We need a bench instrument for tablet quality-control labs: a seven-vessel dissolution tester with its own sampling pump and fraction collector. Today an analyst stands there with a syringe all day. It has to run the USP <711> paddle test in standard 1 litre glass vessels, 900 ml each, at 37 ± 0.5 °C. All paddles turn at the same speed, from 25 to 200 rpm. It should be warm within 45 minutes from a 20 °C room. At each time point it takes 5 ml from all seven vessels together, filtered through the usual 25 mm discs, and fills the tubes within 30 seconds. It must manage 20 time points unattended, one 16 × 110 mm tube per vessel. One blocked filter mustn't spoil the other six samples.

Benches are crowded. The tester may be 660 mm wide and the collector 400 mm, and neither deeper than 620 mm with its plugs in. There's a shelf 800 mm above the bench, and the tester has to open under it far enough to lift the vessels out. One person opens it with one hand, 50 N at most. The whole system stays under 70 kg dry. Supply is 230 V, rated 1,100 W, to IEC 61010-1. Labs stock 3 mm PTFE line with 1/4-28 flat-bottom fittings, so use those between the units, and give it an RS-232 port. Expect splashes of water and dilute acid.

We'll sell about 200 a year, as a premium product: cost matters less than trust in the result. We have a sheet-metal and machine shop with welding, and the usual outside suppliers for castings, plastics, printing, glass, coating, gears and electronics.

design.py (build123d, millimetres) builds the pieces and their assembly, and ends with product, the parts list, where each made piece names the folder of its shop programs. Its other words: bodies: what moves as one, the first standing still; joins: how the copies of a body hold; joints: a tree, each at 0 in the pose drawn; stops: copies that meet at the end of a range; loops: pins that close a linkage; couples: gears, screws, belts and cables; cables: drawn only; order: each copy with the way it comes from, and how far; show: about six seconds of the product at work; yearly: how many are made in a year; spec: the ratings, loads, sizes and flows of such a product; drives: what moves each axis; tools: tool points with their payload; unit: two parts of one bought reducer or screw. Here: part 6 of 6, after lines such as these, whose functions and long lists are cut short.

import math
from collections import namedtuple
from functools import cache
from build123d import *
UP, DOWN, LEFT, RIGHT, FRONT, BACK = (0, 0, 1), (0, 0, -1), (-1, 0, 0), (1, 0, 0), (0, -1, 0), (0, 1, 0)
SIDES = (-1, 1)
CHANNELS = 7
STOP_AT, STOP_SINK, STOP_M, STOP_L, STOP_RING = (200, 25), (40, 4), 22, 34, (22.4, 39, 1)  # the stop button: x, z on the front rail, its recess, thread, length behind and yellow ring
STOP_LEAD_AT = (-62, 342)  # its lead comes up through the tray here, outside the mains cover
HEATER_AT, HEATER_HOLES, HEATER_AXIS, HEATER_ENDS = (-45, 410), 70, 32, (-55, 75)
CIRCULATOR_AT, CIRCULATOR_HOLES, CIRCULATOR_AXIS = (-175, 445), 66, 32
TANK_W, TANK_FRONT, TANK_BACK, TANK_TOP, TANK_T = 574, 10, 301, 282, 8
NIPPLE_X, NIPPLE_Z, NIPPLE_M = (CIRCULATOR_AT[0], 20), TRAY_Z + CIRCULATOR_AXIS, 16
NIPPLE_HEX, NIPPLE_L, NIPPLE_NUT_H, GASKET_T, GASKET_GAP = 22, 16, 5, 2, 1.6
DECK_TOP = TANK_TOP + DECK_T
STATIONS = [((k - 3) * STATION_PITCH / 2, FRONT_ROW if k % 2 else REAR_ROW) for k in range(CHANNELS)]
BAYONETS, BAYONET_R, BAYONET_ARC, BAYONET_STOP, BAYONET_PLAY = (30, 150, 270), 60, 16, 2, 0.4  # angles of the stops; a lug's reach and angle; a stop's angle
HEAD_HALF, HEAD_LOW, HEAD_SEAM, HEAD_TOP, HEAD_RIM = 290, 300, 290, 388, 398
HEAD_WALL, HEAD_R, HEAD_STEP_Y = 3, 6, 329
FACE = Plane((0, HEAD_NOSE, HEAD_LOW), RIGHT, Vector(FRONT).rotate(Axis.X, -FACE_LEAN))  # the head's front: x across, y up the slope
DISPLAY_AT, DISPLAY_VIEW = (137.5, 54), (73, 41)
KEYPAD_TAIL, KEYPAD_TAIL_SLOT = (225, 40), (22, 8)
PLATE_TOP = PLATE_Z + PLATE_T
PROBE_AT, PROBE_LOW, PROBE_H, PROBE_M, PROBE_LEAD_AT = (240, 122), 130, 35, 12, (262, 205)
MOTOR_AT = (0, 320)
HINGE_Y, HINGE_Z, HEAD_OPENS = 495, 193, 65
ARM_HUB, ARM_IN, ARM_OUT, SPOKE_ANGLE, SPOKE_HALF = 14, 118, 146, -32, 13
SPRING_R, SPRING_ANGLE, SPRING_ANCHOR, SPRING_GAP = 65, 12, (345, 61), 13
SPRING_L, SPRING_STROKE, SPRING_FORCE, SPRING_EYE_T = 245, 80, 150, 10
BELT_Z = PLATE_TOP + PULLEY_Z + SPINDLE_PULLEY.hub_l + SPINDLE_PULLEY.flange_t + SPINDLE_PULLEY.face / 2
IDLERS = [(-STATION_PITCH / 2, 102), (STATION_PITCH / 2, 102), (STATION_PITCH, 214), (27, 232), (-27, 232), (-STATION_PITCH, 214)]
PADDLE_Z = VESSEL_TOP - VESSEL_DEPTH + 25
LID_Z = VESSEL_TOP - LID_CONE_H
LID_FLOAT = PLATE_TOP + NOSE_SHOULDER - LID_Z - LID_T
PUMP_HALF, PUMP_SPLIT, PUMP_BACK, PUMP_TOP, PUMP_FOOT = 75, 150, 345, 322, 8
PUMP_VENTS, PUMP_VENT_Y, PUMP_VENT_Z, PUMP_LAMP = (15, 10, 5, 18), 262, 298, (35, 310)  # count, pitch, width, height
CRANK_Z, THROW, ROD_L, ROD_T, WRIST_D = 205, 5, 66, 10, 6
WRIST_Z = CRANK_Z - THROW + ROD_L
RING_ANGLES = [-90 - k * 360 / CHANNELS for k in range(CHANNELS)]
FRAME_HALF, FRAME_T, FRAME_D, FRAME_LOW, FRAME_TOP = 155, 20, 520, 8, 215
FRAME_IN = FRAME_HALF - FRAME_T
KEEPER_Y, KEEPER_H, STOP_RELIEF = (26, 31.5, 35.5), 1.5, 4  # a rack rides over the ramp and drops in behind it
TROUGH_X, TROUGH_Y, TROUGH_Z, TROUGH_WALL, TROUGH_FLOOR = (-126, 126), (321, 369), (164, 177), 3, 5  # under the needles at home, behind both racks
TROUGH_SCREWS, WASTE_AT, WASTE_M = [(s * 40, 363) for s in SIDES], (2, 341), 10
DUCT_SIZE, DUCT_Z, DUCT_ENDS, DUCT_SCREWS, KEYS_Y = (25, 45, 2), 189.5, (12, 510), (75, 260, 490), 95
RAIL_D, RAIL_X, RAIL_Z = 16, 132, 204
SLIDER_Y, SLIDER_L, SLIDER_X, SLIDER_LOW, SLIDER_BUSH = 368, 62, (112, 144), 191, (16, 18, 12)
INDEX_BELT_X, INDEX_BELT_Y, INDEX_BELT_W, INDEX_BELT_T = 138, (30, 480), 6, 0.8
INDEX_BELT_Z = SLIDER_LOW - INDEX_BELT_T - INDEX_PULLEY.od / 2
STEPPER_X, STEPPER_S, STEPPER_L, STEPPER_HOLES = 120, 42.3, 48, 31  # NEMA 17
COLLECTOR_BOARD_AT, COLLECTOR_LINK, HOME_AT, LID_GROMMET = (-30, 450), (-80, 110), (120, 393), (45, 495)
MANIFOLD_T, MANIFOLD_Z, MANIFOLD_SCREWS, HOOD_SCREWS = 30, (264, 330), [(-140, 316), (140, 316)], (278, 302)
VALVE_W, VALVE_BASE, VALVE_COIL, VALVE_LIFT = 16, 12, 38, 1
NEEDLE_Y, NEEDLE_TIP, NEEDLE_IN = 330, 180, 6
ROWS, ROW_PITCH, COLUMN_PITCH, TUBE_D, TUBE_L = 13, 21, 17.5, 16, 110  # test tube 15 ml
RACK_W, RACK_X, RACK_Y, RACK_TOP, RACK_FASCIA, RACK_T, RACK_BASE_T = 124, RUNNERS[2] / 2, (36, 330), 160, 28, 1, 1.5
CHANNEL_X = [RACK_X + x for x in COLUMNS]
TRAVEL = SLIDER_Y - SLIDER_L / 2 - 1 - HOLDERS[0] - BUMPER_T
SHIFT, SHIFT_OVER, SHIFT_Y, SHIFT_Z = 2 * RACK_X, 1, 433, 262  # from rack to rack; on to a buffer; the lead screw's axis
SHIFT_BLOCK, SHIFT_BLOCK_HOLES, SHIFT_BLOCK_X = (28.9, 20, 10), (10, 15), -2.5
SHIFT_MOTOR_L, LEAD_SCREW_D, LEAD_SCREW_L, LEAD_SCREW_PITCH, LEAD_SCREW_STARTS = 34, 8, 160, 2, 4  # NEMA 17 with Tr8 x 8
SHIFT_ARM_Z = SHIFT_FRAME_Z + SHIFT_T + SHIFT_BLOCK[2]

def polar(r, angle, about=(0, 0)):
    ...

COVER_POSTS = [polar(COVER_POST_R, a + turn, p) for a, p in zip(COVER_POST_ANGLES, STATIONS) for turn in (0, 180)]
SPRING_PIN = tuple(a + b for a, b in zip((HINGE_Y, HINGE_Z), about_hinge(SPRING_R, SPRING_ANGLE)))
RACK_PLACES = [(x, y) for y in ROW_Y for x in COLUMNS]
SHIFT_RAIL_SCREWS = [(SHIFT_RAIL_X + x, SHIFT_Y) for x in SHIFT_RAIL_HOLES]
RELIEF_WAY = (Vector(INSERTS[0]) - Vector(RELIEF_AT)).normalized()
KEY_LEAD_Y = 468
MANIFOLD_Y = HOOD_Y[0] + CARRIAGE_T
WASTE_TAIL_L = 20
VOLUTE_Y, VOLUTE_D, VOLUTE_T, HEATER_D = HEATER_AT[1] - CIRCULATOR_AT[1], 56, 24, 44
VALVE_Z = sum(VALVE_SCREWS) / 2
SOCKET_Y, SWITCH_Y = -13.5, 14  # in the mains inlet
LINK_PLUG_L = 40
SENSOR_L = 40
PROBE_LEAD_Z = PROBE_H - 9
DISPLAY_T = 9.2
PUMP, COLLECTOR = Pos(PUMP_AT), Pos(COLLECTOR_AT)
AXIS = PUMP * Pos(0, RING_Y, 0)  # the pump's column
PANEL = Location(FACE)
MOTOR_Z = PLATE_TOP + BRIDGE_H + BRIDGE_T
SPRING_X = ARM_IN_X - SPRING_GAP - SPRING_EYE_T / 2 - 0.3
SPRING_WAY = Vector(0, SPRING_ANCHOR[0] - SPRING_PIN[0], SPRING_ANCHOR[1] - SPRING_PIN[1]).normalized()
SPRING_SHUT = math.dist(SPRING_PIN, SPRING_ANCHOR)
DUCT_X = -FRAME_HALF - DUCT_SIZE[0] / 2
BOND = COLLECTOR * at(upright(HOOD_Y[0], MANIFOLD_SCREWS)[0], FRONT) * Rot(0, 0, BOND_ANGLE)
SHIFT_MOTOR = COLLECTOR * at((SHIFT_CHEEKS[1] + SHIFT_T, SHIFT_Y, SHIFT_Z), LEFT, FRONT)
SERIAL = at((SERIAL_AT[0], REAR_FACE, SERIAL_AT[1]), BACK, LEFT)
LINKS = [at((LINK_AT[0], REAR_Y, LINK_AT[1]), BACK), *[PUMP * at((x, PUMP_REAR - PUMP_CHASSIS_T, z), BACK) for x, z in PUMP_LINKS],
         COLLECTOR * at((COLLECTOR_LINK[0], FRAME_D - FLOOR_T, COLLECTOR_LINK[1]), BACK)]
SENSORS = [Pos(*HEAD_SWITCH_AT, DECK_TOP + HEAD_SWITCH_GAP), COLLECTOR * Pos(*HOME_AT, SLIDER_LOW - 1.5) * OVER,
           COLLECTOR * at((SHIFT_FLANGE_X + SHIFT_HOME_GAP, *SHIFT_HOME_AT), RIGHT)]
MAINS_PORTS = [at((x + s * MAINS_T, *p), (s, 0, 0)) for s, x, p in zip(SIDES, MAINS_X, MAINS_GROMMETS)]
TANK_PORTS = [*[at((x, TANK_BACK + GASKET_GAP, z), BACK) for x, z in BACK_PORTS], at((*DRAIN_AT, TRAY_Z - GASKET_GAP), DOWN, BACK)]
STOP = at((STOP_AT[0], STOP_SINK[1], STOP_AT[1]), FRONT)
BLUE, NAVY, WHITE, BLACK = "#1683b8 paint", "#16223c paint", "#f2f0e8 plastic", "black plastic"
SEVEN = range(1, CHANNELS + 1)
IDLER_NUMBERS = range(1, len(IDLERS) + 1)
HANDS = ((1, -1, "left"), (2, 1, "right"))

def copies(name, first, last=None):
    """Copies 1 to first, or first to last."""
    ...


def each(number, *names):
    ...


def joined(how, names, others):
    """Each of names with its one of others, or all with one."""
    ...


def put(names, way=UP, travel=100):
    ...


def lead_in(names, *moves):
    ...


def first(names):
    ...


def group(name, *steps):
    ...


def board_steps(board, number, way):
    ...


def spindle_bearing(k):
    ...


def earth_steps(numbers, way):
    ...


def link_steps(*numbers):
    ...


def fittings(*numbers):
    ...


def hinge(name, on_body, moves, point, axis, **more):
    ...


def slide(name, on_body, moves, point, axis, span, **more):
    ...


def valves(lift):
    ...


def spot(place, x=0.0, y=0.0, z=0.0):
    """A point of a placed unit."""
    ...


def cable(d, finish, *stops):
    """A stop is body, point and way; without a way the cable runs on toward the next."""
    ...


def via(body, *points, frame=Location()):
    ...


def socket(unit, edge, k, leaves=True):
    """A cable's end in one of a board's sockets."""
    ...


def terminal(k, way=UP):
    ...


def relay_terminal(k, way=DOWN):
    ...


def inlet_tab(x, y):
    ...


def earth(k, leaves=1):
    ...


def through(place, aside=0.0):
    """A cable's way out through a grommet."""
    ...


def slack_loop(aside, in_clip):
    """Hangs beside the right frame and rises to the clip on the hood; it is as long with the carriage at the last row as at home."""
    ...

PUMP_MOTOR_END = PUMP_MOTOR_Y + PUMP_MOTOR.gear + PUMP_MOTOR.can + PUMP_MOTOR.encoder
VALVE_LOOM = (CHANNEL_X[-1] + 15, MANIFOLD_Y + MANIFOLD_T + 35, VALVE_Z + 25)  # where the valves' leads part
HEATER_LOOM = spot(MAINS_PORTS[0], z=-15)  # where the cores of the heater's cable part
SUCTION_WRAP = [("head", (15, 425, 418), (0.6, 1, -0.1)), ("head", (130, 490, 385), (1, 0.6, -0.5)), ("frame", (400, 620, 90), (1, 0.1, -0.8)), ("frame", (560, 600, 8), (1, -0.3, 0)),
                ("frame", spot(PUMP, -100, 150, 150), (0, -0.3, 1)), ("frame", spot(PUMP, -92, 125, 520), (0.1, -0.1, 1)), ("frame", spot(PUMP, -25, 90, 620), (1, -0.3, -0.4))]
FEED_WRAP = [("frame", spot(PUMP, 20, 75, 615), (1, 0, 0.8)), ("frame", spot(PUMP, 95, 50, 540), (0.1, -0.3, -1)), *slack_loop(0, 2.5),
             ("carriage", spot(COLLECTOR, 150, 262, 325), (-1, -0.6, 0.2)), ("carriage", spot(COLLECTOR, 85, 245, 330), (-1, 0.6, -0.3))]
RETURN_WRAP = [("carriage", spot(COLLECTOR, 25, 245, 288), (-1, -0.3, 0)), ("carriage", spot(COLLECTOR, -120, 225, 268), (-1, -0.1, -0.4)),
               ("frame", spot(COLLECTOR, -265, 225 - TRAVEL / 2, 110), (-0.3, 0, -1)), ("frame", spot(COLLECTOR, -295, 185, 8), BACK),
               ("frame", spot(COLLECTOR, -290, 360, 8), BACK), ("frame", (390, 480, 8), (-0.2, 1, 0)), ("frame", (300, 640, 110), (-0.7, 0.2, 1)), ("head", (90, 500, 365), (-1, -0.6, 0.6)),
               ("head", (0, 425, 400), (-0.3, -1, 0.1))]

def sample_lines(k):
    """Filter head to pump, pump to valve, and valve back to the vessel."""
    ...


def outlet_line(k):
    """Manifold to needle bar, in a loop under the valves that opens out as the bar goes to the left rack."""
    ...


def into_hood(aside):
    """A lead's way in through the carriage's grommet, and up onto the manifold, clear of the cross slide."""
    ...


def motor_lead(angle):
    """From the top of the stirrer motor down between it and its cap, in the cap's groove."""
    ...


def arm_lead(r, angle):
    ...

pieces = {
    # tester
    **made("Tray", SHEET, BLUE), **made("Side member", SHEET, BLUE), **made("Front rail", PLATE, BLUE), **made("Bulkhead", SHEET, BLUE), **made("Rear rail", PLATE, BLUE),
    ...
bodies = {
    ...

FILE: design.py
    "carriage": ["Carriage-1", "Valve hood-1", "Manifold-1", "Belt clamp-1", "Carriage grommet-1", "Slider-1", "Slide shoe-1", "Line clip-1", "Bonding tag-1",
                 *each(2, "Slider bush", "Clamp screw", "Manifold screw"), *each(4, "Carriage screw", "Hood screw"),
                 *each(CHANNELS, "Valve", "Outlet fitting"), *copies("Valve screw", 2 * CHANNELS), *fittings(4, 5),
                 "Shift frame-1", "Shift rail-1", "Shift motor-1", "Proximity sensor-3", "Drive board-4", *each(2, "Shift buffer", "Shift pin", "Shift frame screw"), *copies("Shift rail screw", len(SHIFT_RAIL_SCREWS)),
                 *copies("Stepper screw", 5, 8), *copies("Sensor nut", 5, 6), *copies("Standoff", 5, 8), *copies("Standoff nut", 4), *copies("Board screw", 17, 20), *copies("Clinch nut", 26, 27)],
    "needle bar": ["Needle bar-1", "Shift arm-1", "Shift block-1", "Lead nut-1", *each(2, "Nut flange screw", "Bar spring washer", "Needle bar screw"), *copies("Shift arm screw", 4),
                   *copies("Needle", CHANNELS), *copies("Outlet fitting", CHANNELS + 1, 2 * CHANNELS)],
    "shift motor": ["Lead screw-1"],
    "index motor": ["Stepper shaft-1", "Index pulley-1", *copies("Index set screw", 2)],
    "index idler": ["Index idler-1"],
    **{f"armature {k}": [f"Valve armature-{k}"] for k in SEVEN},
}

SIDE_MEMBERS, TANK_ENDS, HOUSINGS, PUMP_HEADS = copies("Side member", 2), copies("Tank end", 2), copies("Spindle housing", CHANNELS), copies("Pump head", CHANNELS)
joins = [
    *[join for part in ("Tray-1", "Front rail-1", "Bulkhead-1", "Rear rail-1") for join in joined("weld", SIDE_MEMBERS, part)],
    *joined("weld", ["Front rail-1", "Bulkhead-1", "Inlet panel-1", *copies("Boss", 4)], "Tray-1"), *joined("weld", copies("Pivot boss", 4) + copies("Spring anchor", 2), SIDE_MEMBERS * 3),
    *joined("glue", ["Tank front-1", "Tank back-1", *TANK_ENDS], "Tank floor-1"), *joined("glue", TANK_ENDS, "Tank front-1"), *joined("glue", TANK_ENDS, "Tank back-1"),
    *joined("glue", copies("Tank lug", 4), sorted(TANK_ENDS * 2)), *joined("press", copies("Tank stud", 3), "Tray-1"),
    *joined("glue", copies("Vessel", CHANNELS), copies("Vessel collar", CHANNELS)),  # on a mandrel, so that every bore is centred and equally deep
    *joined("rests", copies("Vessel collar", CHANNELS), "Vessel plate-1"),  # and its three lugs lie under the plate
    *joined("press", copies("Clinch nut", 27), ["Tray-1"] * 9 + ["Mains cover-1"] * 4 + ["Pump chassis-1"] * 8 + ["Splash wall-1"] * 4 + ["Carriage-1"] * 2), *joined("press", copies("Earth stud", 5), ["Tray-1"] * 4 + ["Rear cover-1"]),
    *joined("press", copies("Clinch standoff", 12), [sheet for sheet in ("Bulkhead-1", "Pump chassis-1", "Collector floor-1") for _ in range(4)]),
    *joined("clamp", copies("Hose clip", 8), [f"{name} hose-1" for name in ("Suction", "Delivery", "Heater", "Drain") for _ in SIDES]), *joined("press", ["Drain elbow-1", "Drain coupling-1"], "Drain hose-1"),
    *joined("press", ["Suction hose-1", "Delivery hose-1", "Heater hose-1"] * 2, ["Hose nipple-1", "Hose nipple-2", "Circulator-1", "Circulator-1", "Flow heater-1", "Flow heater-1"]),
    *joined("press", copies("Hinge bush", 2), copies("Hinge arm", 2)), *joined("press", copies("Spindle seal", CHANNELS), copies("Lid hanger", CHANNELS)),
    *joined("press", copies("Spindle bearing inner", 2 * CHANNELS), copies("Spindle", CHANNELS) * 2), *joined("weld", copies("Paddle blade", CHANNELS), copies("Paddle shank", CHANNELS)),
    *joined("glue", copies("Tablet chute", CHANNELS), "Drive plate-1"), *joined("rests", copies("Chute plug", CHANNELS), copies("Tablet chute", CHANNELS)),
    *joined("press", copies("Support frit", CHANNELS), copies("Filter cap", CHANNELS)),
    *joined("press", copies("Filter seal", CHANNELS), copies("Filter base", CHANNELS)), *joined("glue", ["Recess plate-1", "Keypad-1", *copies("Cover lug", 4)], "Head cover-1"),
    ["Display-1", "Head cover-1", "glue"],  # a frame of adhesive tape, which comes off again
    *joined("glue", copies("Stick-on foot", 8), ["Pump chassis-1"] * 4 + ["Left frame-1"] * 2 + ["Right frame-1"] * 2),
    ["Pump side-1", "Pump hood-1", "weld"], ["Crank bearing inner-1", "Eccentric-1", "press"], *joined("press", ["Crank bearing outer-1", "Wrist bush-1"], "Connecting rod-1"), *joined("press", ["Wrist pin-1", "Key pin-1", "Yoke-1"], "Guide rod-1"),
    *joined("press", copies("Cross pin", 2 * CHANNELS), copies("Ball coupling", CHANNELS) * 2), *joined("press", copies("Slinger", CHANNELS), copies("Piston", CHANNELS)), ["Drip tray-1", "Column-1", "rests"],
    *joined("press", [*each(2, "Guide bush", "Column pin"), "Key pin-2"], "Column-1"), *joined("press", copies("Piston seal", CHANNELS), PUMP_HEADS),
    *joined("press", copies("Check valve", 2 * CHANNELS), sorted(PUMP_HEADS * 2)), *joined("press", copies("Relief valve", CHANNELS) + copies("Bore plug", 2 * CHANNELS), PUMP_HEADS * 3),
    *joined("weld", copies("Rack post", 8), sorted(copies("Rack shelf", 2) * 4)), *joined("glue", copies("Rack guard", 2), ["Left frame-1", "Right frame-1"]),
    *joined("press", copies("Duct plug", 2), "Key duct-1"), ["Key strip-1", "Key duct-1", "glue"], *joined("press", copies("Bumper", 2), "Rail-2"),
    *joined("press", copies("Slider bush", 2), "Slider-1"),
    *joined("press", copies("Needle", CHANNELS), "Needle bar-1"), *joined("press", copies("Shift pin", 2), "Shift frame-1"), *joined("glue", copies("Shift buffer", 2), "Shift frame-1"),
    *joined("rests", sorted(copies("Rack base", 2) * 2), ["Runner-1", "Runner-2", "Runner-2", "Runner-3"]), *joined("rests", copies("Test tube", len(RACK_PLACES)), "Rack base-2"),
]

head_steps = [
    first("Drive plate-1"), put(HOUSINGS), put(copies("Housing screw", 3 * CHANNELS), DOWN, 50), put(copies("Preload washer", CHANNELS)),
    put("Proximity sensor-1"), put("Sensor nut-1"), put("Sensor nut-2", DOWN, 30), put(copies("Return fitting", CHANNELS)), put("Return clip-1"), put("Return clip screw-1"),
    *[group(f"spindle {k}", first(f"Spindle-{k}"), put(spindle_bearing(k), DOWN, 20), put(spindle_bearing(k + CHANNELS), UP, 50)) for k in SEVEN],
    *[put(f"@spindle {k}") for k in SEVEN], put(copies("Bearing circlip", CHANNELS)),  # the wave washer presses through both bearings' balls and the spindle's collar onto the circlip
    *[group(f"lid {k}", first(f"Lid hanger-{k}"), put(f"Spindle seal-{k}", DOWN, 20), put(f"Vessel lid-{k}", UP, 30)) for k in SEVEN], *[put(f"@lid {k}", DOWN, 40) for k in SEVEN],
    put(copies("Spindle pulley", CHANNELS)),
    *[group(f"shaft {k}", first(f"Stirrer shaft-{k}"), put(f"Height ring-{k}", UP, 60)) for k in SEVEN], *[put(f"@shaft {k}", DOWN, 150) for k in SEVEN],
    lead_in(copies("Spindle set screw", CHANNELS), (25, 0, 0), (0, 0, 80)), lead_in(copies("Spindle set screw", CHANNELS + 1, 2 * CHANNELS), (0, 25, 0), (0, 0, 80)),
    *[group(f"paddle {k}", first(f"Paddle shank-{k}"), put(f"Paddle blade-{k}", DOWN, 30), put(f"Suction sieve-{k}", UP, 30)) for k in SEVEN], *[put(f"@paddle {k}", DOWN, 30) for k in SEVEN],
    put(copies("Tablet chute", CHANNELS), UP, 150), put(copies("Idler post", len(IDLERS)), UP, 120), put(each(len(IDLERS), "Idler roller", "Idler inner"), UP, 60), put(copies("Idler screw", len(IDLERS)), UP, 60),
    group("stirrer drive", first("Motor bridge-1"), put(["Stirrer motor-1", "Stirrer motor shaft-1"], UP, 40), put(copies("Stirrer motor screw", 4), DOWN, 80), put("Motor pulley-1", DOWN, 80),
          lead_in("Motor set screw-1", (15, 0, 0), (0, 0, -80)), put("Motor set screw-2", BACK, 50)),
    put("@stirrer drive", UP, 120), put(copies("Bridge screw", 4), UP, 160), {"put": ["Stirrer belt-1"], "in_place": "wound"},  # laid round the pulleys before the bridge is drawn back
    put(copies("Standoff", 4), UP, 30), *board_steps("Drive board-1", 2, UP), put("Grip-1", FRONT, 30), put(copies("Grip screw", 2), FRONT, 40),
    put(each(2, "Head buffer", "Locating pin"), DOWN, 40), put(copies("Cover post", len(COVER_POSTS))),
    *[group(f"{hand} arm", first(f"Hinge arm-{k}"), put(f"Hinge bush-{k}", (s, 0, 0), 20), put(f"Spring stud-{k}", (-s, 0, 0), 20)) for k, s, hand in HANDS], put("@left arm", DOWN, 40), put("@right arm", DOWN, 40), put(copies("Arm screw", 4)),
    group("cover", first("Head cover-1"), put(copies("Cover lug", 4), DOWN, 60), put(["Recess plate-1", "Display-1"], DOWN, 120),
          put(["Keypad-1", "Function keys-1", "Number keys-1"], FACE.z_dir, 30), put("Motor cap-1", UP, 20), put(copies("Cap screw", 2), DOWN, 120),
          put(copies("Filter base", CHANNELS), UP, 30), put(copies("Filter peg", 2 * CHANNELS), DOWN, 120), put(copies("Filter circlip", CHANNELS), DOWN, 120), put(each(CHANNELS, "Filter seal", "Filter O-ring", "Disc O-ring"), UP, 30),
          put(["Probe holder-1", "Temperature probe-1"], UP, 280), put("Probe nut-1", DOWN, 280), put(["Probe grommet-1", *copies("Blind grommet", 2)], UP, 30)),
    put("@cover", UP, 340), put(copies("Cover screw", 4), DOWN, 60), put(copies("Filter disc", CHANNELS)),
    *[group(f"filter cap {k}", first(f"Filter cap-{k}"), put(f"Support frit-{k}", DOWN, 20)) for k in SEVEN], *[put(f"@filter cap {k}") for k in SEVEN], put(fittings(1)),
    put(copies("Chute plug", CHANNELS)),
]

tester_steps = [
    *[group(f"{hand} side", first(f"Side member-{k}"), put([f"Pivot boss-{k}", f"Pivot boss-{k + 2}", f"Spring anchor-{k}"], (-s, 0, 0), 20)) for k, s, hand in HANDS],
    first("Tray-1"), put(copies("Clinch nut", 6), DOWN, 50), lead_in(copies("Clinch nut", 7, 9), (0, -20, 0), (0, 0, -40)), *earth_steps(range(1, 5), UP)[:1], put(copies("Tank stud", 3), DOWN, 30),
    group("bulkhead", first("Bulkhead-1"), put(copies("Clinch standoff", 4), FRONT, 20)),
    put("@left side", LEFT, 50), put("@right side", RIGHT, 50), put("Front rail-1", FRONT, 30), put("@bulkhead", UP, 260), put("Inlet panel-1", UP, 260), put("Rear rail-1", BACK, 30), put(copies("Boss", 4), DOWN, 50),
    put(copies("Tester foot", 4), DOWN, 40), put("Stop ring-1", FRONT, 50), put("Stop button-1", FRONT, 50), put("Stop nut-1", BACK, 40), put("Stop grommet-1", UP, 30), *[lead_in(f"Spring stud-{k + 2}", (-s * 12, 0, 0), (0, 200, 0)) for k, s, _ in HANDS],
    *earth_steps(range(1, 5), UP)[1:], lead_in("Power supply-1", (0, 0, 20), (0, 20, 0), (0, 0, 240)), put(copies("Supply screw", 4), DOWN, 50), *board_steps("Controller board-1", 1, BACK),
    group("tank", first("Tank floor-1"), put(["Tank front-1", "Tank back-1"], UP, 20), put(TANK_ENDS, UP, 240), put(copies("Tank lug", 4), UP, 30)),
    put("@tank", UP, 260), put(copies("Large washer", 3), UP, 260), put(copies("Tank nut", 3), UP, 260),
    put(copies("Tank gasket", 4), BACK, 250), put([*copies("Hose nipple", 2), "Bath thermometer-1", "Level switch-1"], BACK, 300), lead_in(copies("Bulkhead nut", 4), (0, -80, 0), (0, 0, 260)),
    group("drain", first("Drain elbow-1"), put("Tank gasket-5", UP, 30), put("Drain hose-1", BACK, 30), put(copies("Hose clip", 7, 8), BACK, 230)),
    put("@drain", DOWN, 70), put("Bulkhead nut-5", UP, 260), put("Bulkhead nut-6", DOWN, 50), put("Drain coupling-1", BACK, 50),
    group("heating", first("Circulator-1"), put("Heater hose-1", RIGHT, 30), put(copies("Hose clip", 5, 6), RIGHT, 60), put("Flow heater-1", RIGHT, 40),
          put(["Suction hose-1", "Delivery hose-1"], FRONT, 30), put(copies("Hose clip", 4), FRONT, 100)),
    lead_in("@heating", (0, 0, 0.5), (0, 25, 0), (0, 0, 60), (0, 220, 0)), put("Heater relay-1", UP, 260), put(copies("Tray screw", 6), UP, 260),
    put("Mains inlet-1", BACK, 50), put(copies("Inlet screw", 2), BACK, 20), lead_in(copies("Socket nut", 2), (0, -40, 0), (0, 0, 200)),
    put("Vessel plate-1"), put(copies("Large washer", 4, 7), UP, 30), put(copies("Thumb screw", 4), UP, 30),
    *[group(f"vessel {k}", first(f"Vessel collar-{k}"), put(f"Vessel-{k}", UP, 240)) for k in SEVEN],
    *[put(f"@vessel {k}", UP, 240) | {"turn": {"at": [*STATIONS[k - 1], DECK_TOP], "axis": list(UP), "angle": BAYONET_ARC + BAYONET_PLAY}} for k in SEVEN],
    group("head", *head_steps), put("@head", UP, 220),
    # The head is raised to 75 degrees, where the gas springs go on at their free length; then it is lowered for the stops. The steps are given with the head shut
    *[step for k, s, _ in HANDS for step in (
        lead_in(f"Hinge pin-{k}", (-s * 60, 0, 0), (0, 200, 0)), lead_in([f"Gas spring tube-{k}", f"Gas spring rod-{k}"], (-s * 13.5, 0, 0), (0, 220, 0)),
        lead_in([f"Spring clip-{k}", f"Spring clip-{k + 2}"], (0, 0, 12), (-s * 6, 0, 0), (0, 200, 0)),
        lead_in(f"Stop buffer-{k}", (-s * 60, 0, 0), (0, 0, -30), (0, 200, 0)), lead_in(f"Hinge pin-{k + 2}", (-s * 60, 0, 0), (0, 0, -30), (0, 200, 0)))],
    group("mains cover", first("Mains cover-1"), put(copies("Clinch nut", 10, 13), UP, 20), put(copies("Mains grommet", 2), FRONT, 20)),
    put("@mains cover", BACK, 200), put(copies("Mains cover screw", 4), DOWN, 50),
    group("rear", first("Rear cover-1"), *earth_steps([5], FRONT), put("Serial socket-1", BACK, 50), put(copies("Serial screw", 2), BACK, 20), put(copies("Socket nut", 3, 4), FRONT, 50), *link_steps(1)),
    put("@rear", BACK, 220), put(copies("Rear screw", 6), BACK, 20),
]

pump_steps = [
    first("Pump chassis-1"), *[lead_in(copies("Clinch nut", 10 + 4 * k, 13 + 4 * k), (-s * 20, 0, 0), (0, 0, 40)) for k, s, _ in HANDS], put(copies("Clinch standoff", 5, 8), DOWN, 20),
    put(copies("Stick-on foot", 4), DOWN, 20), *board_steps("Drive board-2", 3, UP), *link_steps(2, 3), put("Pump wall-1"), put(copies("Wall screw", 2), DOWN, 30),
    put(["Pump motor-1", "Pump motor shaft-1"], BACK, 40), put(copies("Pump motor screw", 4), FRONT, 100),
    group("crank", first("Connecting rod-1"), put(["Crank bearing outer-1", "Crank bearing inner-1"], FRONT, 20), put("Wrist bush-1", FRONT, 20), put("Eccentric-1", BACK, 30), put("Crank circlip-1", FRONT, 20),
          put("Guide rod-1", UP, 40), put("Wrist pin-1", FRONT, 30), put("Key pin-1", RIGHT, 20), put("Yoke-1", UP, 130), put(copies("Push rod", CHANNELS), UP, 130)),
    put("@crank", FRONT, 150), put("Eccentric set screw-1", DOWN, 30), put("Pump front-1", FRONT, 170),
    group("column", first("Column-1"), put("Guide bush-2", DOWN, 80), put(["Guide bush-1", "Column pin-1"], DOWN, 30), put("Column pin-2", UP, 20), put("Key pin-2", RIGHT, 20),
          put("Pump deck-1", DOWN, 20), put(copies("Column screw", 3), DOWN, 30)),
    put("@column"), put(copies("Deck screw", 2), UP, 30), put(copies("Ball coupling", CHANNELS), UP, 130), *[put(f"Cross pin-{k}", (*polar(1, a), 0), 25) for k, a in zip(SEVEN, RING_ANGLES)],
    put("Drip tray-1"),
    *[group(f"piston {k}", first(f"Piston-{k}"), put(f"Slinger-{k}", UP, 70)) for k in SEVEN], *[put(f"@piston {k}", UP, 130) for k in SEVEN],
    *[put(f"Cross pin-{k + CHANNELS}", (*polar(1, a + 90), 0), 25) for k, a in zip(SEVEN, RING_ANGLES)],
    put("Seal plate-1", UP, 30), put("Head plate-1", UP, 30), put(copies("Head plate screw", 3), UP, 40),
    put(copies("Guard post", CHANNELS), UP, 50),
    *[group(f"pump head {k}", first(f"Pump head-{k}"), put(f"Piston seal-{k}", DOWN, 20), put([*copies("Check valve", 2 * k - 1, 2 * k), f"Relief valve-{k}"], UP, 30),
            put(f"Bore plug-{k}", UP, 20), put(f"Bore plug-{k + CHANNELS}", -RELIEF_WAY.rotate(Axis.Z, a), 20)) for k, a in zip(SEVEN, RING_ANGLES)],
    *[put(f"@pump head {k}", UP, 60) for k in SEVEN], put(fittings(2, 3), UP, 30),
    group("pump hood", first("Pump hood-1"), put("Pump side-1", RIGHT, 20), put("Pilot lamp-1", UP, 30), put("Lamp nut-1", DOWN, 320)), put("@pump hood", UP, 330),
    put(copies("Pump case screw", 5), LEFT, 20), put(copies("Pump case screw", 6, 10), RIGHT, 20),
]


def holder_steps(k):
    return [put(f"Rail holder-{2 * k - 1}", FRONT, 30), put(f"Rail holder-{2 * k}", BACK, 30)]


def rack_steps(k):
    return [first(f"Rack base-{k}"), put(copies("Rack post", 4 * k - 3, 4 * k), UP, 20), put(copies("Rack screw", 8 * k - 7, 8 * k - 4), DOWN, 20), put(f"Rack shelf-{k}", UP, 60),
            put(f"Rack top-{k}", UP, 50), put(copies("Rack screw", 8 * k - 3, 8 * k), UP, 20)]


collector_steps = [
    first("Left frame-1"), put(copies("Cross bar", 3), RIGHT, 20), put(copies("Frame screw", 3), LEFT, 40),
    group("index drive", first("Stepper bracket-1"), put(["Stepper-1", "Stepper shaft-1"], LEFT, 40), put(copies("Stepper screw", 4), RIGHT, 30), put("Index pulley-1", RIGHT, 30),
          put("Index set screw-1", FRONT, 40), put("Index set screw-2", DOWN, 150)),
    group("trough", first("Waste trough-1"), put("Waste tail-1", DOWN, 20)),
    group("splash wall", first("Splash wall-1"), put(copies("Clinch nut", 22, 23), UP, 20), put(copies("Clinch nut", 24, 25), DOWN, 20)),
    group("floor", first("Collector floor-1"), put(copies("Clinch standoff", 9, 12), DOWN, 20), *board_steps("Drive board-3", 4, UP), put("@splash wall", UP, 50), put(copies("Floor screw", 2), DOWN, 20),
          put("Proximity sensor-2", UP, 50), put("Sensor nut-3", UP, 50), put("Sensor nut-4", DOWN, 30)),
    put("@floor", UP, 220), put("Rack guard-1", RIGHT, 20),
    group("right frame", first("Right frame-1"), put(["Rack guard-2", "Idler spacer-1"], LEFT, 30), put(["Index idler-1", "Index idler inner-1"], LEFT, 30), put("Index idler screw-1", LEFT, 40),
          put(copies("Stepper post", 4), LEFT, 20), put("@index drive", LEFT, 40), put(copies("Bracket screw", 4), LEFT, 20)),
    put("@right frame", RIGHT, 50), put(copies("Frame screw", 4, 6), RIGHT, 40), put(copies("Stick-on foot", 5, 8), DOWN, 20),
    put(copies("Runner", 3), FRONT, 360), put(copies("Runner screw", 6), UP, 200), put("@trough", UP, 80), put(copies("Trough spring washer", 2), UP, 60), put(copies("Trough screw", 2), UP, 60),
    group("left guide", first("Rail-1"), put("Slide shoe-1", RIGHT, 30), *holder_steps(1)), put("@left guide", UP, 50),
    group("right guide", first("Slider-1"), put("Slider bush-1", FRONT, 20), put("Slider bush-2", BACK, 20), put("Rail-2", FRONT, 100), put("Bumper-1", FRONT, 30), put("Bumper-2", BACK, 30),
          *holder_steps(2), put("Belt clamp-1", DOWN, 20), put(copies("Clamp screw", 2), DOWN, 30)),
    put("@right guide", UP, 50), put(copies("Holder screw", 4), LEFT, 30), put(copies("Holder screw", 5, 8), RIGHT, 30), put(copies("Rail set screw", 2), UP, 20), {"put": ["Index belt-1"], "in_place": "threaded"},
    group("duct", first("Key duct-1"), put("Duct grommet-1", RIGHT, 20)), put("@duct", LEFT, 20), put(copies("Duct spacer", 3), LEFT, 30), put(copies("Duct screw", 3), LEFT, 50), put("Duct plug-1", FRONT, 30), put("Duct plug-2", BACK, 30), put("Key strip-1", UP, 20),
    group("lid", first("Collector lid-1"), put("Lid grommet-1", UP, 20), *link_steps(4)), put("@lid", UP, 220), put(copies("Lid screw", 3), BACK, 30),
    group("needle bar", first("Needle bar-1"), put(copies("Needle", CHANNELS), DOWN, 20), put(copies("Outlet fitting", CHANNELS + 1, 2 * CHANNELS), BACK, 20)),
    group("shift arm", first("Shift arm-1"), put("Lead nut-1", RIGHT, 20), put(copies("Nut flange screw", 2), RIGHT, 20), put("@needle bar", DOWN, 20), put(copies("Bar spring washer", 2), UP, 20), put(copies("Needle bar screw", 2), UP, 20)),
    group("cross slide", first("Shift frame-1"), put(copies("Shift pin", 2), UP, 80), put(["Shift rail-1", "Shift block-1"], UP, 80), put(copies("Shift rail screw", len(SHIFT_RAIL_SCREWS) - 2), UP, 80),
          put(copies("Shift rail screw", len(SHIFT_RAIL_SCREWS))[-2:], UP, 80) | {"aside": {"Shift block-1": [-SHIFT / 2, 0, 0]}},
          put("Shift buffer-1", RIGHT, 20), put("Shift buffer-2", LEFT, 20), put("Proximity sensor-3", RIGHT, 30), put("Sensor nut-5", LEFT, 20), put("Sensor nut-6", RIGHT, 40),
          lead_in("@shift arm", (-20, 0, 0), (0, 0, 130)), put(copies("Shift arm screw", 4), UP, 80), put(["Shift motor-1", "Lead screw-1"], RIGHT, 170), put(copies("Stepper screw", 5, 8), LEFT, 60)),
    group("carriage", first("Carriage-1"), put(copies("Clinch nut", 26, 27), DOWN, 20)), put("@carriage", UP, 30), put(copies("Carriage screw", 4), UP, 150), put("Carriage grommet-1", FRONT, 30),
    put("@cross slide", UP, 200), put(copies("Shift frame screw", 2), UP, 150),
    group("carriage board", first("Drive board-4"), put(copies("Standoff", 5, 8), BACK, 20), put(copies("Board screw", 17, 20), FRONT, 20)),
    lead_in("@carriage board", (0, -7, 0), (0, 0, 80)), put(copies("Standoff nut", 4), BACK, 20),
    group("valve bar", first("Manifold-1"), put(copies("Outlet fitting", CHANNELS), DOWN, 20), put(each(CHANNELS, "Valve", "Valve armature"), BACK, 20), put(copies("Valve screw", 2 * CHANNELS), BACK, 70)),
    put("@valve bar", UP, 200), put("Bonding tag-1", FRONT, 30), put(copies("Manifold screw", 2) + fittings(4, 5), FRONT, 30), put("Valve hood-1", UP, 150), put(copies("Hood screw", 2), LEFT, 20),
    put("Line clip-1", RIGHT, 20), put(copies("Hood screw", 3, 4), RIGHT, 20),
    group("left rack", *rack_steps(1)), group("right rack", *rack_steps(2), put(copies("Test tube", len(RACK_PLACES)), UP, 120)),
    *[lead_in(f"@{hand} rack", (0, KEEPER_Y[1] - RACK_Y[0], KEEPER_H + 0.1), (0, -350, 0)) for _, _, hand in HANDS],
]

product = {
    "name": "Dissolution tester with piston pump and fraction collector",
    "yearly": 200,
    "pieces": pieces,
    "bodies": bodies,
    "joins": joins,
    "joints": [
        hinge("head", "frame", "head", (0, HINGE_Y, HINGE_Z), LEFT, range=[0, HEAD_OPENS], holds_by=["Gas spring tube-1", "Gas spring rod-1"]),  # both gas springs hold it
        *[hinge(f"{hand} spring eye", "head", f"{hand} spring tube", (s * SPRING_X, *SPRING_PIN), RIGHT) for _, s, hand in HANDS],
        *[slide(f"{hand} spring", f"{hand} spring tube", f"{hand} spring rod", (s * SPRING_X, *SPRING_ANCHOR), SPRING_WAY, (SPRING_L - SPRING_STROKE - SPRING_SHUT, SPRING_L - SPRING_SHUT)) for _, s, hand in HANDS],
        *[hinge(f"stirrer {k}", "head", f"stirrer {k}", (*STATIONS[k - 1], PLATE_TOP), DOWN) for k in SEVEN],
        *[slide(f"lid {k}", "head", f"lid {k}", (*STATIONS[k - 1], LID_Z), UP, (0, LID_FLOAT), holds_by="load") for k in SEVEN],  # the vessel lifts it; without one it sinks onto its hanger
        hinge("stirrer motor", "head", "stirrer motor", (*MOTOR_AT, MOTOR_Z), DOWN),
        *[hinge(f"idler {k}", "head", f"idler {k}", (*IDLERS[k - 1], BELT_Z), DOWN) for k in IDLER_NUMBERS],
        hinge("pump", "frame", "crank", spot(AXIS, z=CRANK_Z), FRONT),
        hinge("big end", "crank", "connecting rod", spot(AXIS, z=CRANK_Z - THROW), FRONT),
        slide("pistons", "frame", "pistons", spot(AXIS, z=PUMP_TOP), UP, (0, 2 * THROW)),
        slide("index", "frame", "carriage", spot(COLLECTOR, RAIL_X, SLIDER_Y, RAIL_Z), FRONT, (0, TRAVEL)),
        hinge("index motor", "frame", "index motor", spot(COLLECTOR, INDEX_BELT_X, INDEX_BELT_Y[1], INDEX_BELT_Z), RIGHT),
        hinge("index idler", "frame", "index idler", spot(COLLECTOR, INDEX_BELT_X, INDEX_BELT_Y[0], INDEX_BELT_Z), RIGHT),
        slide("shift", "carriage", "needle bar", spot(COLLECTOR, SHIFT_BLOCK_X, SHIFT_Y, SHIFT_ARM_Z), LEFT, (-SHIFT_OVER, SHIFT + SHIFT_OVER)),
        hinge("shift motor", "carriage", "shift motor", spot(SHIFT_MOTOR), RIGHT),
        *[slide(f"valve {k}", "carriage", f"armature {k}", spot(COLLECTOR, CHANNEL_X[k - 1], MANIFOLD_Y + MANIFOLD_T + VALVE_COIL, VALVE_Z), BACK, (0, VALVE_LIFT)) for k in SEVEN],
    ],
    "stops": [
        {"joint": "head", "at": 0, "between": ["Head buffer-1", "Vessel plate-1"]}, {"joint": "head", "at": HEAD_OPENS, "between": ["Hinge arm-1", "Stop buffer-1"]},
        *[{"joint": f"lid {k}", "at": end, "between": [f"Vessel lid-{k}", f"{name}-{k}"]} for k in SEVEN for end, name in ((0, "Vessel"), (LID_FLOAT, "Spindle housing"))],
        {"joint": "index", "at": 0, "between": ["Slider bush-2", "Bumper-2"]}, {"joint": "index", "at": TRAVEL, "between": ["Slider bush-1", "Bumper-1"]},
        {"joint": "shift", "at": -SHIFT_OVER, "between": ["Shift arm-1", "Shift buffer-2"]}, {"joint": "shift", "at": SHIFT + SHIFT_OVER, "between": ["Shift arm-1", "Shift buffer-1"]},
        *[{"joint": f"valve {k}", "at": end, "between": [f"Valve armature-{k}", f"Valve-{k}"]} for k in SEVEN for end in (0, VALVE_LIFT)],
    ],
    "loops": [
        *[{"between": [f"{hand} spring rod", "frame"], "at": [s * SPRING_X, *SPRING_ANCHOR], "axis": list(RIGHT)} for _, s, hand in HANDS],
        {"between": ["connecting rod", "pistons"], "at": list(spot(AXIS, z=WRIST_Z)), "axis": list(FRONT)},
    ],
    "couples": [
        *[{"follows": f"stirrer {k}", "drive": "stirrer 4", "between": [f"Spindle pulley-{k}", "Spindle pulley-4"], "belt": "Stirrer belt-1"} for k in SEVEN if k != 4],
        {"follows": "stirrer motor", "drive": "stirrer 4", "between": ["Motor pulley-1", "Spindle pulley-4"], "belt": "Stirrer belt-1"},
        *[{"follows": f"idler {k}", "drive": "stirrer 4", "between": [f"Idler roller-{k}", "Spindle pulley-4"], "belt": "Stirrer belt-1", "crossed": True} for k in IDLER_NUMBERS],
        {"follows": "index motor", "drive": "index", "between": ["Index pulley-1", "Belt clamp-1"], "belt": "Index belt-1"},
        {"follows": "index idler", "drive": "index motor", "between": ["Index idler-1", "Index pulley-1"], "belt": "Index belt-1"},
        {"follows": "shift motor", "drive": "shift", "ratio": 360 / (LEAD_SCREW_STARTS * LEAD_SCREW_PITCH), "between": ["Lead screw-1", "Lead nut-1"], "unit": True},
    ],
    "drives": [
        {"joint": "stirrer 4", "by": ["Stirrer motor-1", "Stirrer motor shaft-1"], "rated": 1.2, "peak": 1.3, "speed": 1500},  # at the driver's 2.1 A
        {"joint": "pump", "by": ["Pump motor-1", "Pump motor shaft-1"], "rated": 5, "peak": 5.3, "speed": 342},
        {"joint": "index", "by": ["Stepper-1", "Stepper shaft-1"], "rated": 25, "peak": 43, "speed": 50},
        {"joint": "shift", "by": ["Shift motor-1", "Lead screw-1"], "rated": 25, "peak": 50, "speed": 50},
        *[{"joint": f"valve {k}", "by": [f"Valve-{k}", f"Valve armature-{k}"], "rated": 3, "peak": 5, "speed": 40} for k in SEVEN],
    ],
    "tools": [
        {"on": "Paddle blade-4", "at": [*STATIONS[3], PADDLE_Z], "payload_kg": 0.05},
        {"on": "Needle-4", "at": list(spot(COLLECTOR, CHANNEL_X[3], NEEDLE_Y, NEEDLE_TIP)), "payload_kg": 0.05},
    ],
    # Mains 230 V, 10 A fuse and switch in the inlet: power supply (0.8 A); flow heater (4.3 A) through the relay and its own cut-out; earth to its own stud on the tray, and from three more to heater, supply and rear cover.
    # 24 V 6.5 A from the power supply to the controller board, which switches the relay (12 mA) and the circulator (0.6 A), reads the bath's Pt100 and level switch, and passes 24 V and the RS-485 bus on:
    #   by the hinge cable to the head's board: stirrer motor (2 A) with its encoder, head sensor, Pt100, display and keypad;
    #   by the link cables to the pump's board: pump motor (0.3 A at work, 2 A at most) with its encoder, pilot lamp;
    #   and by the red cable to the carriage's board: shift motor (1.1 A a phase, only while the valves are off), its home sensor, seven valves (0.14 A each).
    #   The valves' loom has nine cores: 24 V, one for each valve, and 0 V for the carriage's grey lead.
    # 5 V 0.5 A is made on each board; the four drive boards are alike, and leave the sockets free that their unit has no use for.
    # The encoder's plug is a JST ZH and the Pt100's a JST PH, so neither goes into the other's socket.
    # The mains switch cuts all drives; the raised head stops the stirrers. The stop button's two break contacts hold two relays on the controller board, through which all its 24 V outputs pass but one:
    #   a core of its own in the hinge cable feeds the head board's electronics, display and keypad, so that the enter key still works; the stirrer motor gets the switched 24 V.
    #   The button does this:
    #   pressed, it stops every motor and the heater, and after its release only the enter key brings the relays in again.
    # The heater is regulated on the bath's own Pt100, held to 900 W on average while samples are taken, and off while the level switch is dry; the head's Pt100 checks it.
    # The boards limit each gear motor to 2.1 A. A blocked line opens its pump head's relief valve at 1.5 bar, half of what the solenoid valves bear, and the other channels run on.
    "cables": [
        *[line for k in range(CHANNELS) for line in sample_lines(k)],
        *[cable(13, WHITE, *wrap) for wrap in (SUCTION_WRAP, FEED_WRAP, RETURN_WRAP)],  # spiral wraps, drawn as plain tubes
        # the bath's delivery pipe, whose tail is pushed into the nipple
        cable(13, WHITE, ("frame", spot(TANK_PORTS[1], z=-NIPPLE_L), FRONT), ("frame", (-20, 170, 61), (-0.6, -1, 0)), ("frame", (-150, 70, 61), (-1, -0.3, 0)), ("frame", (-250, 60, 61), LEFT)),
        # the trough's hose, to a waste bottle
        cable(11, "clear", ("frame", spot(COLLECTOR, *WASTE_AT, TROUGH_Z[0] - WASTE_TAIL_L), DOWN), ("frame", spot(COLLECTOR, -45, WASTE_AT[1], 100), (-1, 0, -0.1)),
              *[("frame", spot(COLLECTOR, x, WASTE_AT[1] + y, z), way) for x, y, z, way in (
                  (-FRAME_IN + 15, 0, 97, LEFT), (-160, 0, 84, (-1, 0, -1)), (-173, 0, 52, DOWN), (-173, 13, 20, (0, 1, -1)), (-173, 47, 7, BACK), (-173, 205, 6, BACK))]),
        # mains
        cable(2.8, "brown plastic", inlet_tab(7, SWITCH_Y), *via("frame", (140, 450, 125), (185, 422, 105)), terminal(3, DOWN)),

        cable(2.8, "blue plastic", inlet_tab(-7, SWITCH_Y), *via("frame", (150, 445, 118), (185, 411, 100)), terminal(2, DOWN)),
        cable(2.8, "brown plastic", inlet_tab(7, SWITCH_Y), *via("frame", (108, 466, 108)), relay_terminal(1)),
        cable(2.8, "brown plastic", ("frame", HEATER_LOOM, RIGHT), *via("frame", (82, 360, 112), (98, 435, 100)), relay_terminal(0)),
        cable(2.8, "blue plastic", inlet_tab(-7, SWITCH_Y), *via("frame", (110, 440, 126), (88, 362, 120)), ("frame", HEATER_LOOM, LEFT)),
        cable(2.8, "#9ab81e plastic", inlet_tab(0, SOCKET_Y), *via("frame", (110, 462, 92), (90, 470, 84), (92, 484, 58)), earth(0, -1)),
        cable(2.8, "#9ab81e plastic", earth(1), *via("frame", (92, 458, 62), (82, 430, 98), (78, 360, 108)), ("frame", HEATER_LOOM, LEFT)),
        cable(2.8, "#9ab81e plastic", earth(2), *via("frame", (204, 448, 66), (202, 415, 95)), terminal(1, DOWN)),
        # the rear cover's earth wire, serial lead and link lead lie in loops, so that it can be drawn right off before they are undone
        cable(2.8, "#9ab81e plastic", earth(3), *via("frame", (14, 482, 66), (-15, 486, 98), (-150, 494, 116), (-185, 497, 138), (-150, 502, 154)), earth(4, -1)),
        cable(8, "grey plastic", ("frame", HEATER_LOOM, LEFT), *through(MAINS_PORTS[0]), ("frame", (-20, 342, 128), (-1, 0.3, 0.4)), ("frame", (-50, 380, 143), (-0.2, 1, 0)), ("frame", (HEATER_AT[0] - 8, HEATER_AT[1], NIPPLE_Z + HEATER_D / 2 + 14), DOWN)),
        cable(4.5, BLACK, terminal(-2), *via("frame", (180, 350, 105)), *through(MAINS_PORTS[1], -1.8), *via("frame", (241, 350, 148), (195, 378, 168)), socket("controller", 1, 4, False)),
        cable(3.5, BLACK, relay_terminal(2, UP), *via("frame", (158, 420, 110), (178, 358, 124)), *through(MAINS_PORTS[1], 2.3), *via("frame", (236, 358, 148), (150, 390, 168)), socket("controller", 1, 1, False)),
        *[cable(4, "grey plastic", ("frame", spot(place, z=15), BACK), ("frame", spot(place, z=32), BACK), *via("frame", (-20, y, 205)), socket("controller", -1, k, False))
          for place, y, k in ((TANK_PORTS[2], 392, 2), (TANK_PORTS[3], 376, 0))],
        cable(4, BLACK, socket("controller", 1, 0), *via("frame", (-60, 385, 165), (-165, 440, 135)), ("frame", (CIRCULATOR_AT[0], CIRCULATOR_AT[1] + 25, NIPPLE_Z + 24), DOWN)),
        # the stop button's lead, under the tray and up into the housing
        cable(4, BLACK, ("frame", spot(STOP, z=STOP_RING[2] - STOP_L), BACK), *via("frame", (150, 110, 34), (0, 250, 32), (-52, 320, 18)), ("frame", (*STOP_LEAD_AT, 38), UP), ("frame", (*STOP_LEAD_AT, 50), UP),
              *via("frame", (-62, 343, 130), (-30, 350, 157), (70, 366, 153)), socket("controller", 1, 2, False)),
        cable(4, "grey plastic", socket("controller", -1, 1), *via("frame", (60, 395, 228), (-70, 425, 222), (-90, 458, 200), (-50, 472, 184), (60, 474, 180)), ("frame", spot(SERIAL, z=-9), BACK)),
        cable(6, "grey plastic", socket("controller", -1, 3), *via("frame", (95, 395, 245), (0, 400, 255), (-30, 435, 240), (10, 455, 215), (130, 455, 190)), ("frame", spot(LINKS[0], z=-12), BACK)),
        cable(6, "grey plastic", socket("controller", -1, 4), ("frame", (205, HINGE_Y, HINGE_Z + 8), (1, 0.3, -0.1)),
              *[("head", arm_lead(*p)) for p in ((17, -130), (35, -50), (105, SPOKE_ANGLE), (130, -12), (130, 8), (130, 28), (130, 47))], ("head", (238, 414, 310)), ("head", (205, 402, 340)), ("head", (140, 368, 358)), socket("head", 1, 0, False)),
        # head
        cable(4, BLACK, *motor_lead(85), *via("head", (30, 358, 362), (165, 345, 360)), socket("head", 1, 4, False)),
        cable(3, "grey plastic", *motor_lead(96), *via("head", (25, 362, 354), (100, 352, 356), (160, 310, 356)), socket("head", -1, 3, False)),
        cable(3, BLACK, ("head", spot(SENSORS[0], z=SENSOR_L), UP), *via("head", (152, 198, 352), (156, 255, 360), (168, 325, 368)), socket("head", 1, 3, False)),
        cable(4, BLACK, ("head", (*polar(36, 20, PROBE_AT), HEAD_TOP + PROBE_LEAD_Z), (*polar(1, 20), 0)), ("head", (283, 170, 415), (-0.2, 1, 0)), ("head", (*PROBE_LEAD_AT, HEAD_TOP + 4), DOWN),
              ("head", (*PROBE_LEAD_AT, HEAD_TOP - 10), DOWN), ("head", (260, 228, 356), BACK), *via("head", (252, 335, 366), (215, 352, 372), (198, 300, 372), (175, 274, 364)), socket("head", -1, 2, False)),  # with slack to lift the cover
        cable(4, "grey plastic", socket("head", -1, 0), *via("head", (140, 275, 350), (250, 250, 342), (255, 90, 342), (190, 50, 345)), ("head", spot(PANEL, *DISPLAY_AT, -HEAD_WALL - DISPLAY_T), FACE.z_dir)),
        cable(4, "grey plastic", socket("head", -1, 1), *via("head", (158, 280, 347), (256, 255, 336), (261, 100, 338)), ("head", spot(PANEL, *KEYPAD_TAIL, -10), FACE.z_dir)),
        # links and pump
        cable(6, "grey plastic", ("frame", spot(LINKS[0], z=LINK_PLUG_L), BACK), ("frame", (300, 720, 4), (1, 0.3, 0)), ("frame", (660, 800, 4), RIGHT), ("frame", spot(LINKS[1], z=LINK_PLUG_L), FRONT)),
        cable(6, "grey plastic", ("frame", spot(LINKS[2], z=LINK_PLUG_L), BACK), ("frame", (740, 830, 12), LEFT), ("frame", (640, 680, 20), (-0.2, -1, 0)), ("frame", spot(LINKS[3], z=LINK_PLUG_L), FRONT)),
        cable(6, "grey plastic", socket("pump", 1, 0), ("frame", spot(LINKS[1], z=-12), BACK)), cable(6, "grey plastic", socket("pump", 1, 1), ("frame", spot(LINKS[2], z=-12), BACK)),
        cable(4, BLACK, socket("pump", 1, 4), *via("frame", (20, 270, 170), frame=PUMP), ("frame", spot(PUMP, 0, PUMP_MOTOR_END, CRANK_Z), FRONT)),
        cable(3, "grey plastic", socket("pump", -1, 3), *via("frame", (25, 245, 160), frame=PUMP), ("frame", spot(PUMP, 0, PUMP_MOTOR_END, CRANK_Z - 10), FRONT)),
        cable(3, BLACK, socket("pump", 1, 2), *via("frame", (10, 300, 150), frame=PUMP), ("frame", spot(PUMP, *PUMP_LAMP, PUMP_TOP - 20), UP)),
        # collector
        cable(6, "grey plastic", socket("collector", 1, 0), ("frame", spot(LINKS[3], z=-12), BACK)),
        cable(4, BLACK, socket("collector", 1, 4), ("frame", spot(COLLECTOR, STEPPER_X - STEPPER_L + 6, INDEX_BELT_Y[1], INDEX_BELT_Z - STEPPER_S / 2), UP)),
        cable(3, BLACK, socket("collector", 1, 3), *via("frame", (-70, 430, 110), frame=COLLECTOR), ("frame", spot(SENSORS[1], z=SENSOR_L), UP)),
        cable(3, "grey plastic", socket("collector", -1, 1), *via("frame", (-95, 460, 160), frame=COLLECTOR), ("frame", spot(COLLECTOR, -FRAME_IN, KEY_LEAD_Y, DUCT_Z), LEFT),
              ("frame", spot(COLLECTOR, -FRAME_HALF - 3, KEY_LEAD_Y, DUCT_Z), LEFT), ("frame", spot(COLLECTOR, DUCT_X - 3, KEY_LEAD_Y - 25, DUCT_Z + 8), FRONT),
              ("frame", spot(COLLECTOR, DUCT_X, KEYS_Y + 55, DUCT_Z + 8), FRONT), ("frame", spot(COLLECTOR, DUCT_X, KEYS_Y + 35, DUCT_Z + DUCT_SIZE[1] / 2), UP)),
        cable(5, "#c0281e plastic", socket("collector", 1, 1), ("frame", spot(COLLECTOR, *LID_GROMMET, FRAME_TOP - 12), UP), ("frame", spot(COLLECTOR, *LID_GROMMET, FRAME_TOP + 12), UP),
              ("frame", spot(COLLECTOR, 130, 520, 262), RIGHT), *slack_loop(10, -6.5), ("carriage", spot(COLLECTOR, 140, 268, 338), (-1, -0.4, 0)),
              *via("carriage", (50, 262, 345), (-60, 285, 310), (-130, 280, 262), frame=COLLECTOR), *into_hood(-1.8), socket("carriage", 1, 0, False)),
        cable(3.5, "grey plastic", ("carriage", spot(BOND, 16, 0, 2), spot(BOND, 1) - spot(BOND)), *via("carriage", (-118, 302, 284), (-126, 290, 260), frame=COLLECTOR), *into_hood(2.5),
              *via("carriage", (85, 360, 336), frame=COLLECTOR), ("carriage", spot(COLLECTOR, *VALVE_LOOM), RIGHT)),
        *[cable(1.6, colour, ("carriage", spot(COLLECTOR, *VALVE_LOOM), LEFT), ("carriage", spot(COLLECTOR, x, VALVE_LOOM[1] + 3 * s, VALVE_Z + (VALVE_W - 1) / 2), DOWN))
          for x in CHANNEL_X for s, colour in zip(SIDES, ("#c0281e plastic", BLACK))],
        cable(5, BLACK, socket("carriage", -1, 4), ("carriage", spot(COLLECTOR, 148, 399, 312), (0, -1, 0.5)), ("carriage", spot(COLLECTOR, *VALVE_LOOM), LEFT)),
        cable(4, BLACK, socket("carriage", 1, 4), ("carriage", spot(COLLECTOR, 108, 416, 315), (-0.4, 0, -1)), ("carriage", spot(SHIFT_MOTOR, 0, 12, -SHIFT_MOTOR_L), LEFT)),
        cable(3, BLACK, socket("carriage", 1, 3), ("carriage", spot(COLLECTOR, 92, 420, 322), (-0.4, 0, -1)), ("carriage", spot(SENSORS[2], z=SENSOR_L), LEFT)),
        *[outlet_line(k) for k in range(CHANNELS)],
    ],
    "order": [
        *tester_steps, group("pump", *pump_steps), put("@pump", RIGHT, 100), group("collector", *collector_steps), put("@collector", FRONT, 100), put(copies("Link plug", 4), BACK, 30),
    ],
    "show": [
        {"move": {"head": HEAD_OPENS}, "seconds": 1.2}, {"move": {"head": 0}, "seconds": 1.2},
        {"move": {"stirrer 4": 360, "pump": 115, **valves(VALVE_LIFT)}, "seconds": 0.6, "steady": True},  # the needles are purged into the trough
        {"move": {"stirrer 4": 720, "pump": 230, "index": ROW_PITCH, **valves(0)}, "seconds": 0.6, "steady": True},
        {"move": {"stirrer 4": 1080, "pump": 345, **valves(VALVE_LIFT)}, "seconds": 0.6, "steady": True},
        {"move": {"stirrer 4": 1440, "pump": 460, "index": 0, **valves(0)}, "seconds": 0.6, "steady": True},
        {"move": {"stirrer 4": 1800, "pump": 575, "shift": SHIFT}, "seconds": 0.6, "steady": True},  # they cross to the left rack over the trough
        {"move": {"stirrer 4": 2520, "pump": 805, "index": ROWS * ROW_PITCH}, "seconds": 1.2, "steady": True},
    ],
    "spec": {
        "grams": 60000,
        "volts": 230, "watts": 1100, "hot": {"Flow heater-1": 60},
        "flows": [{"of": "water", "bar": 0.3, "in": [NIPPLE_X[0], TANK_BACK - 10, NIPPLE_Z], "out": [NIPPLE_X[1], TANK_BACK - 10, NIPPLE_Z], "bore": 8}],
    },
}
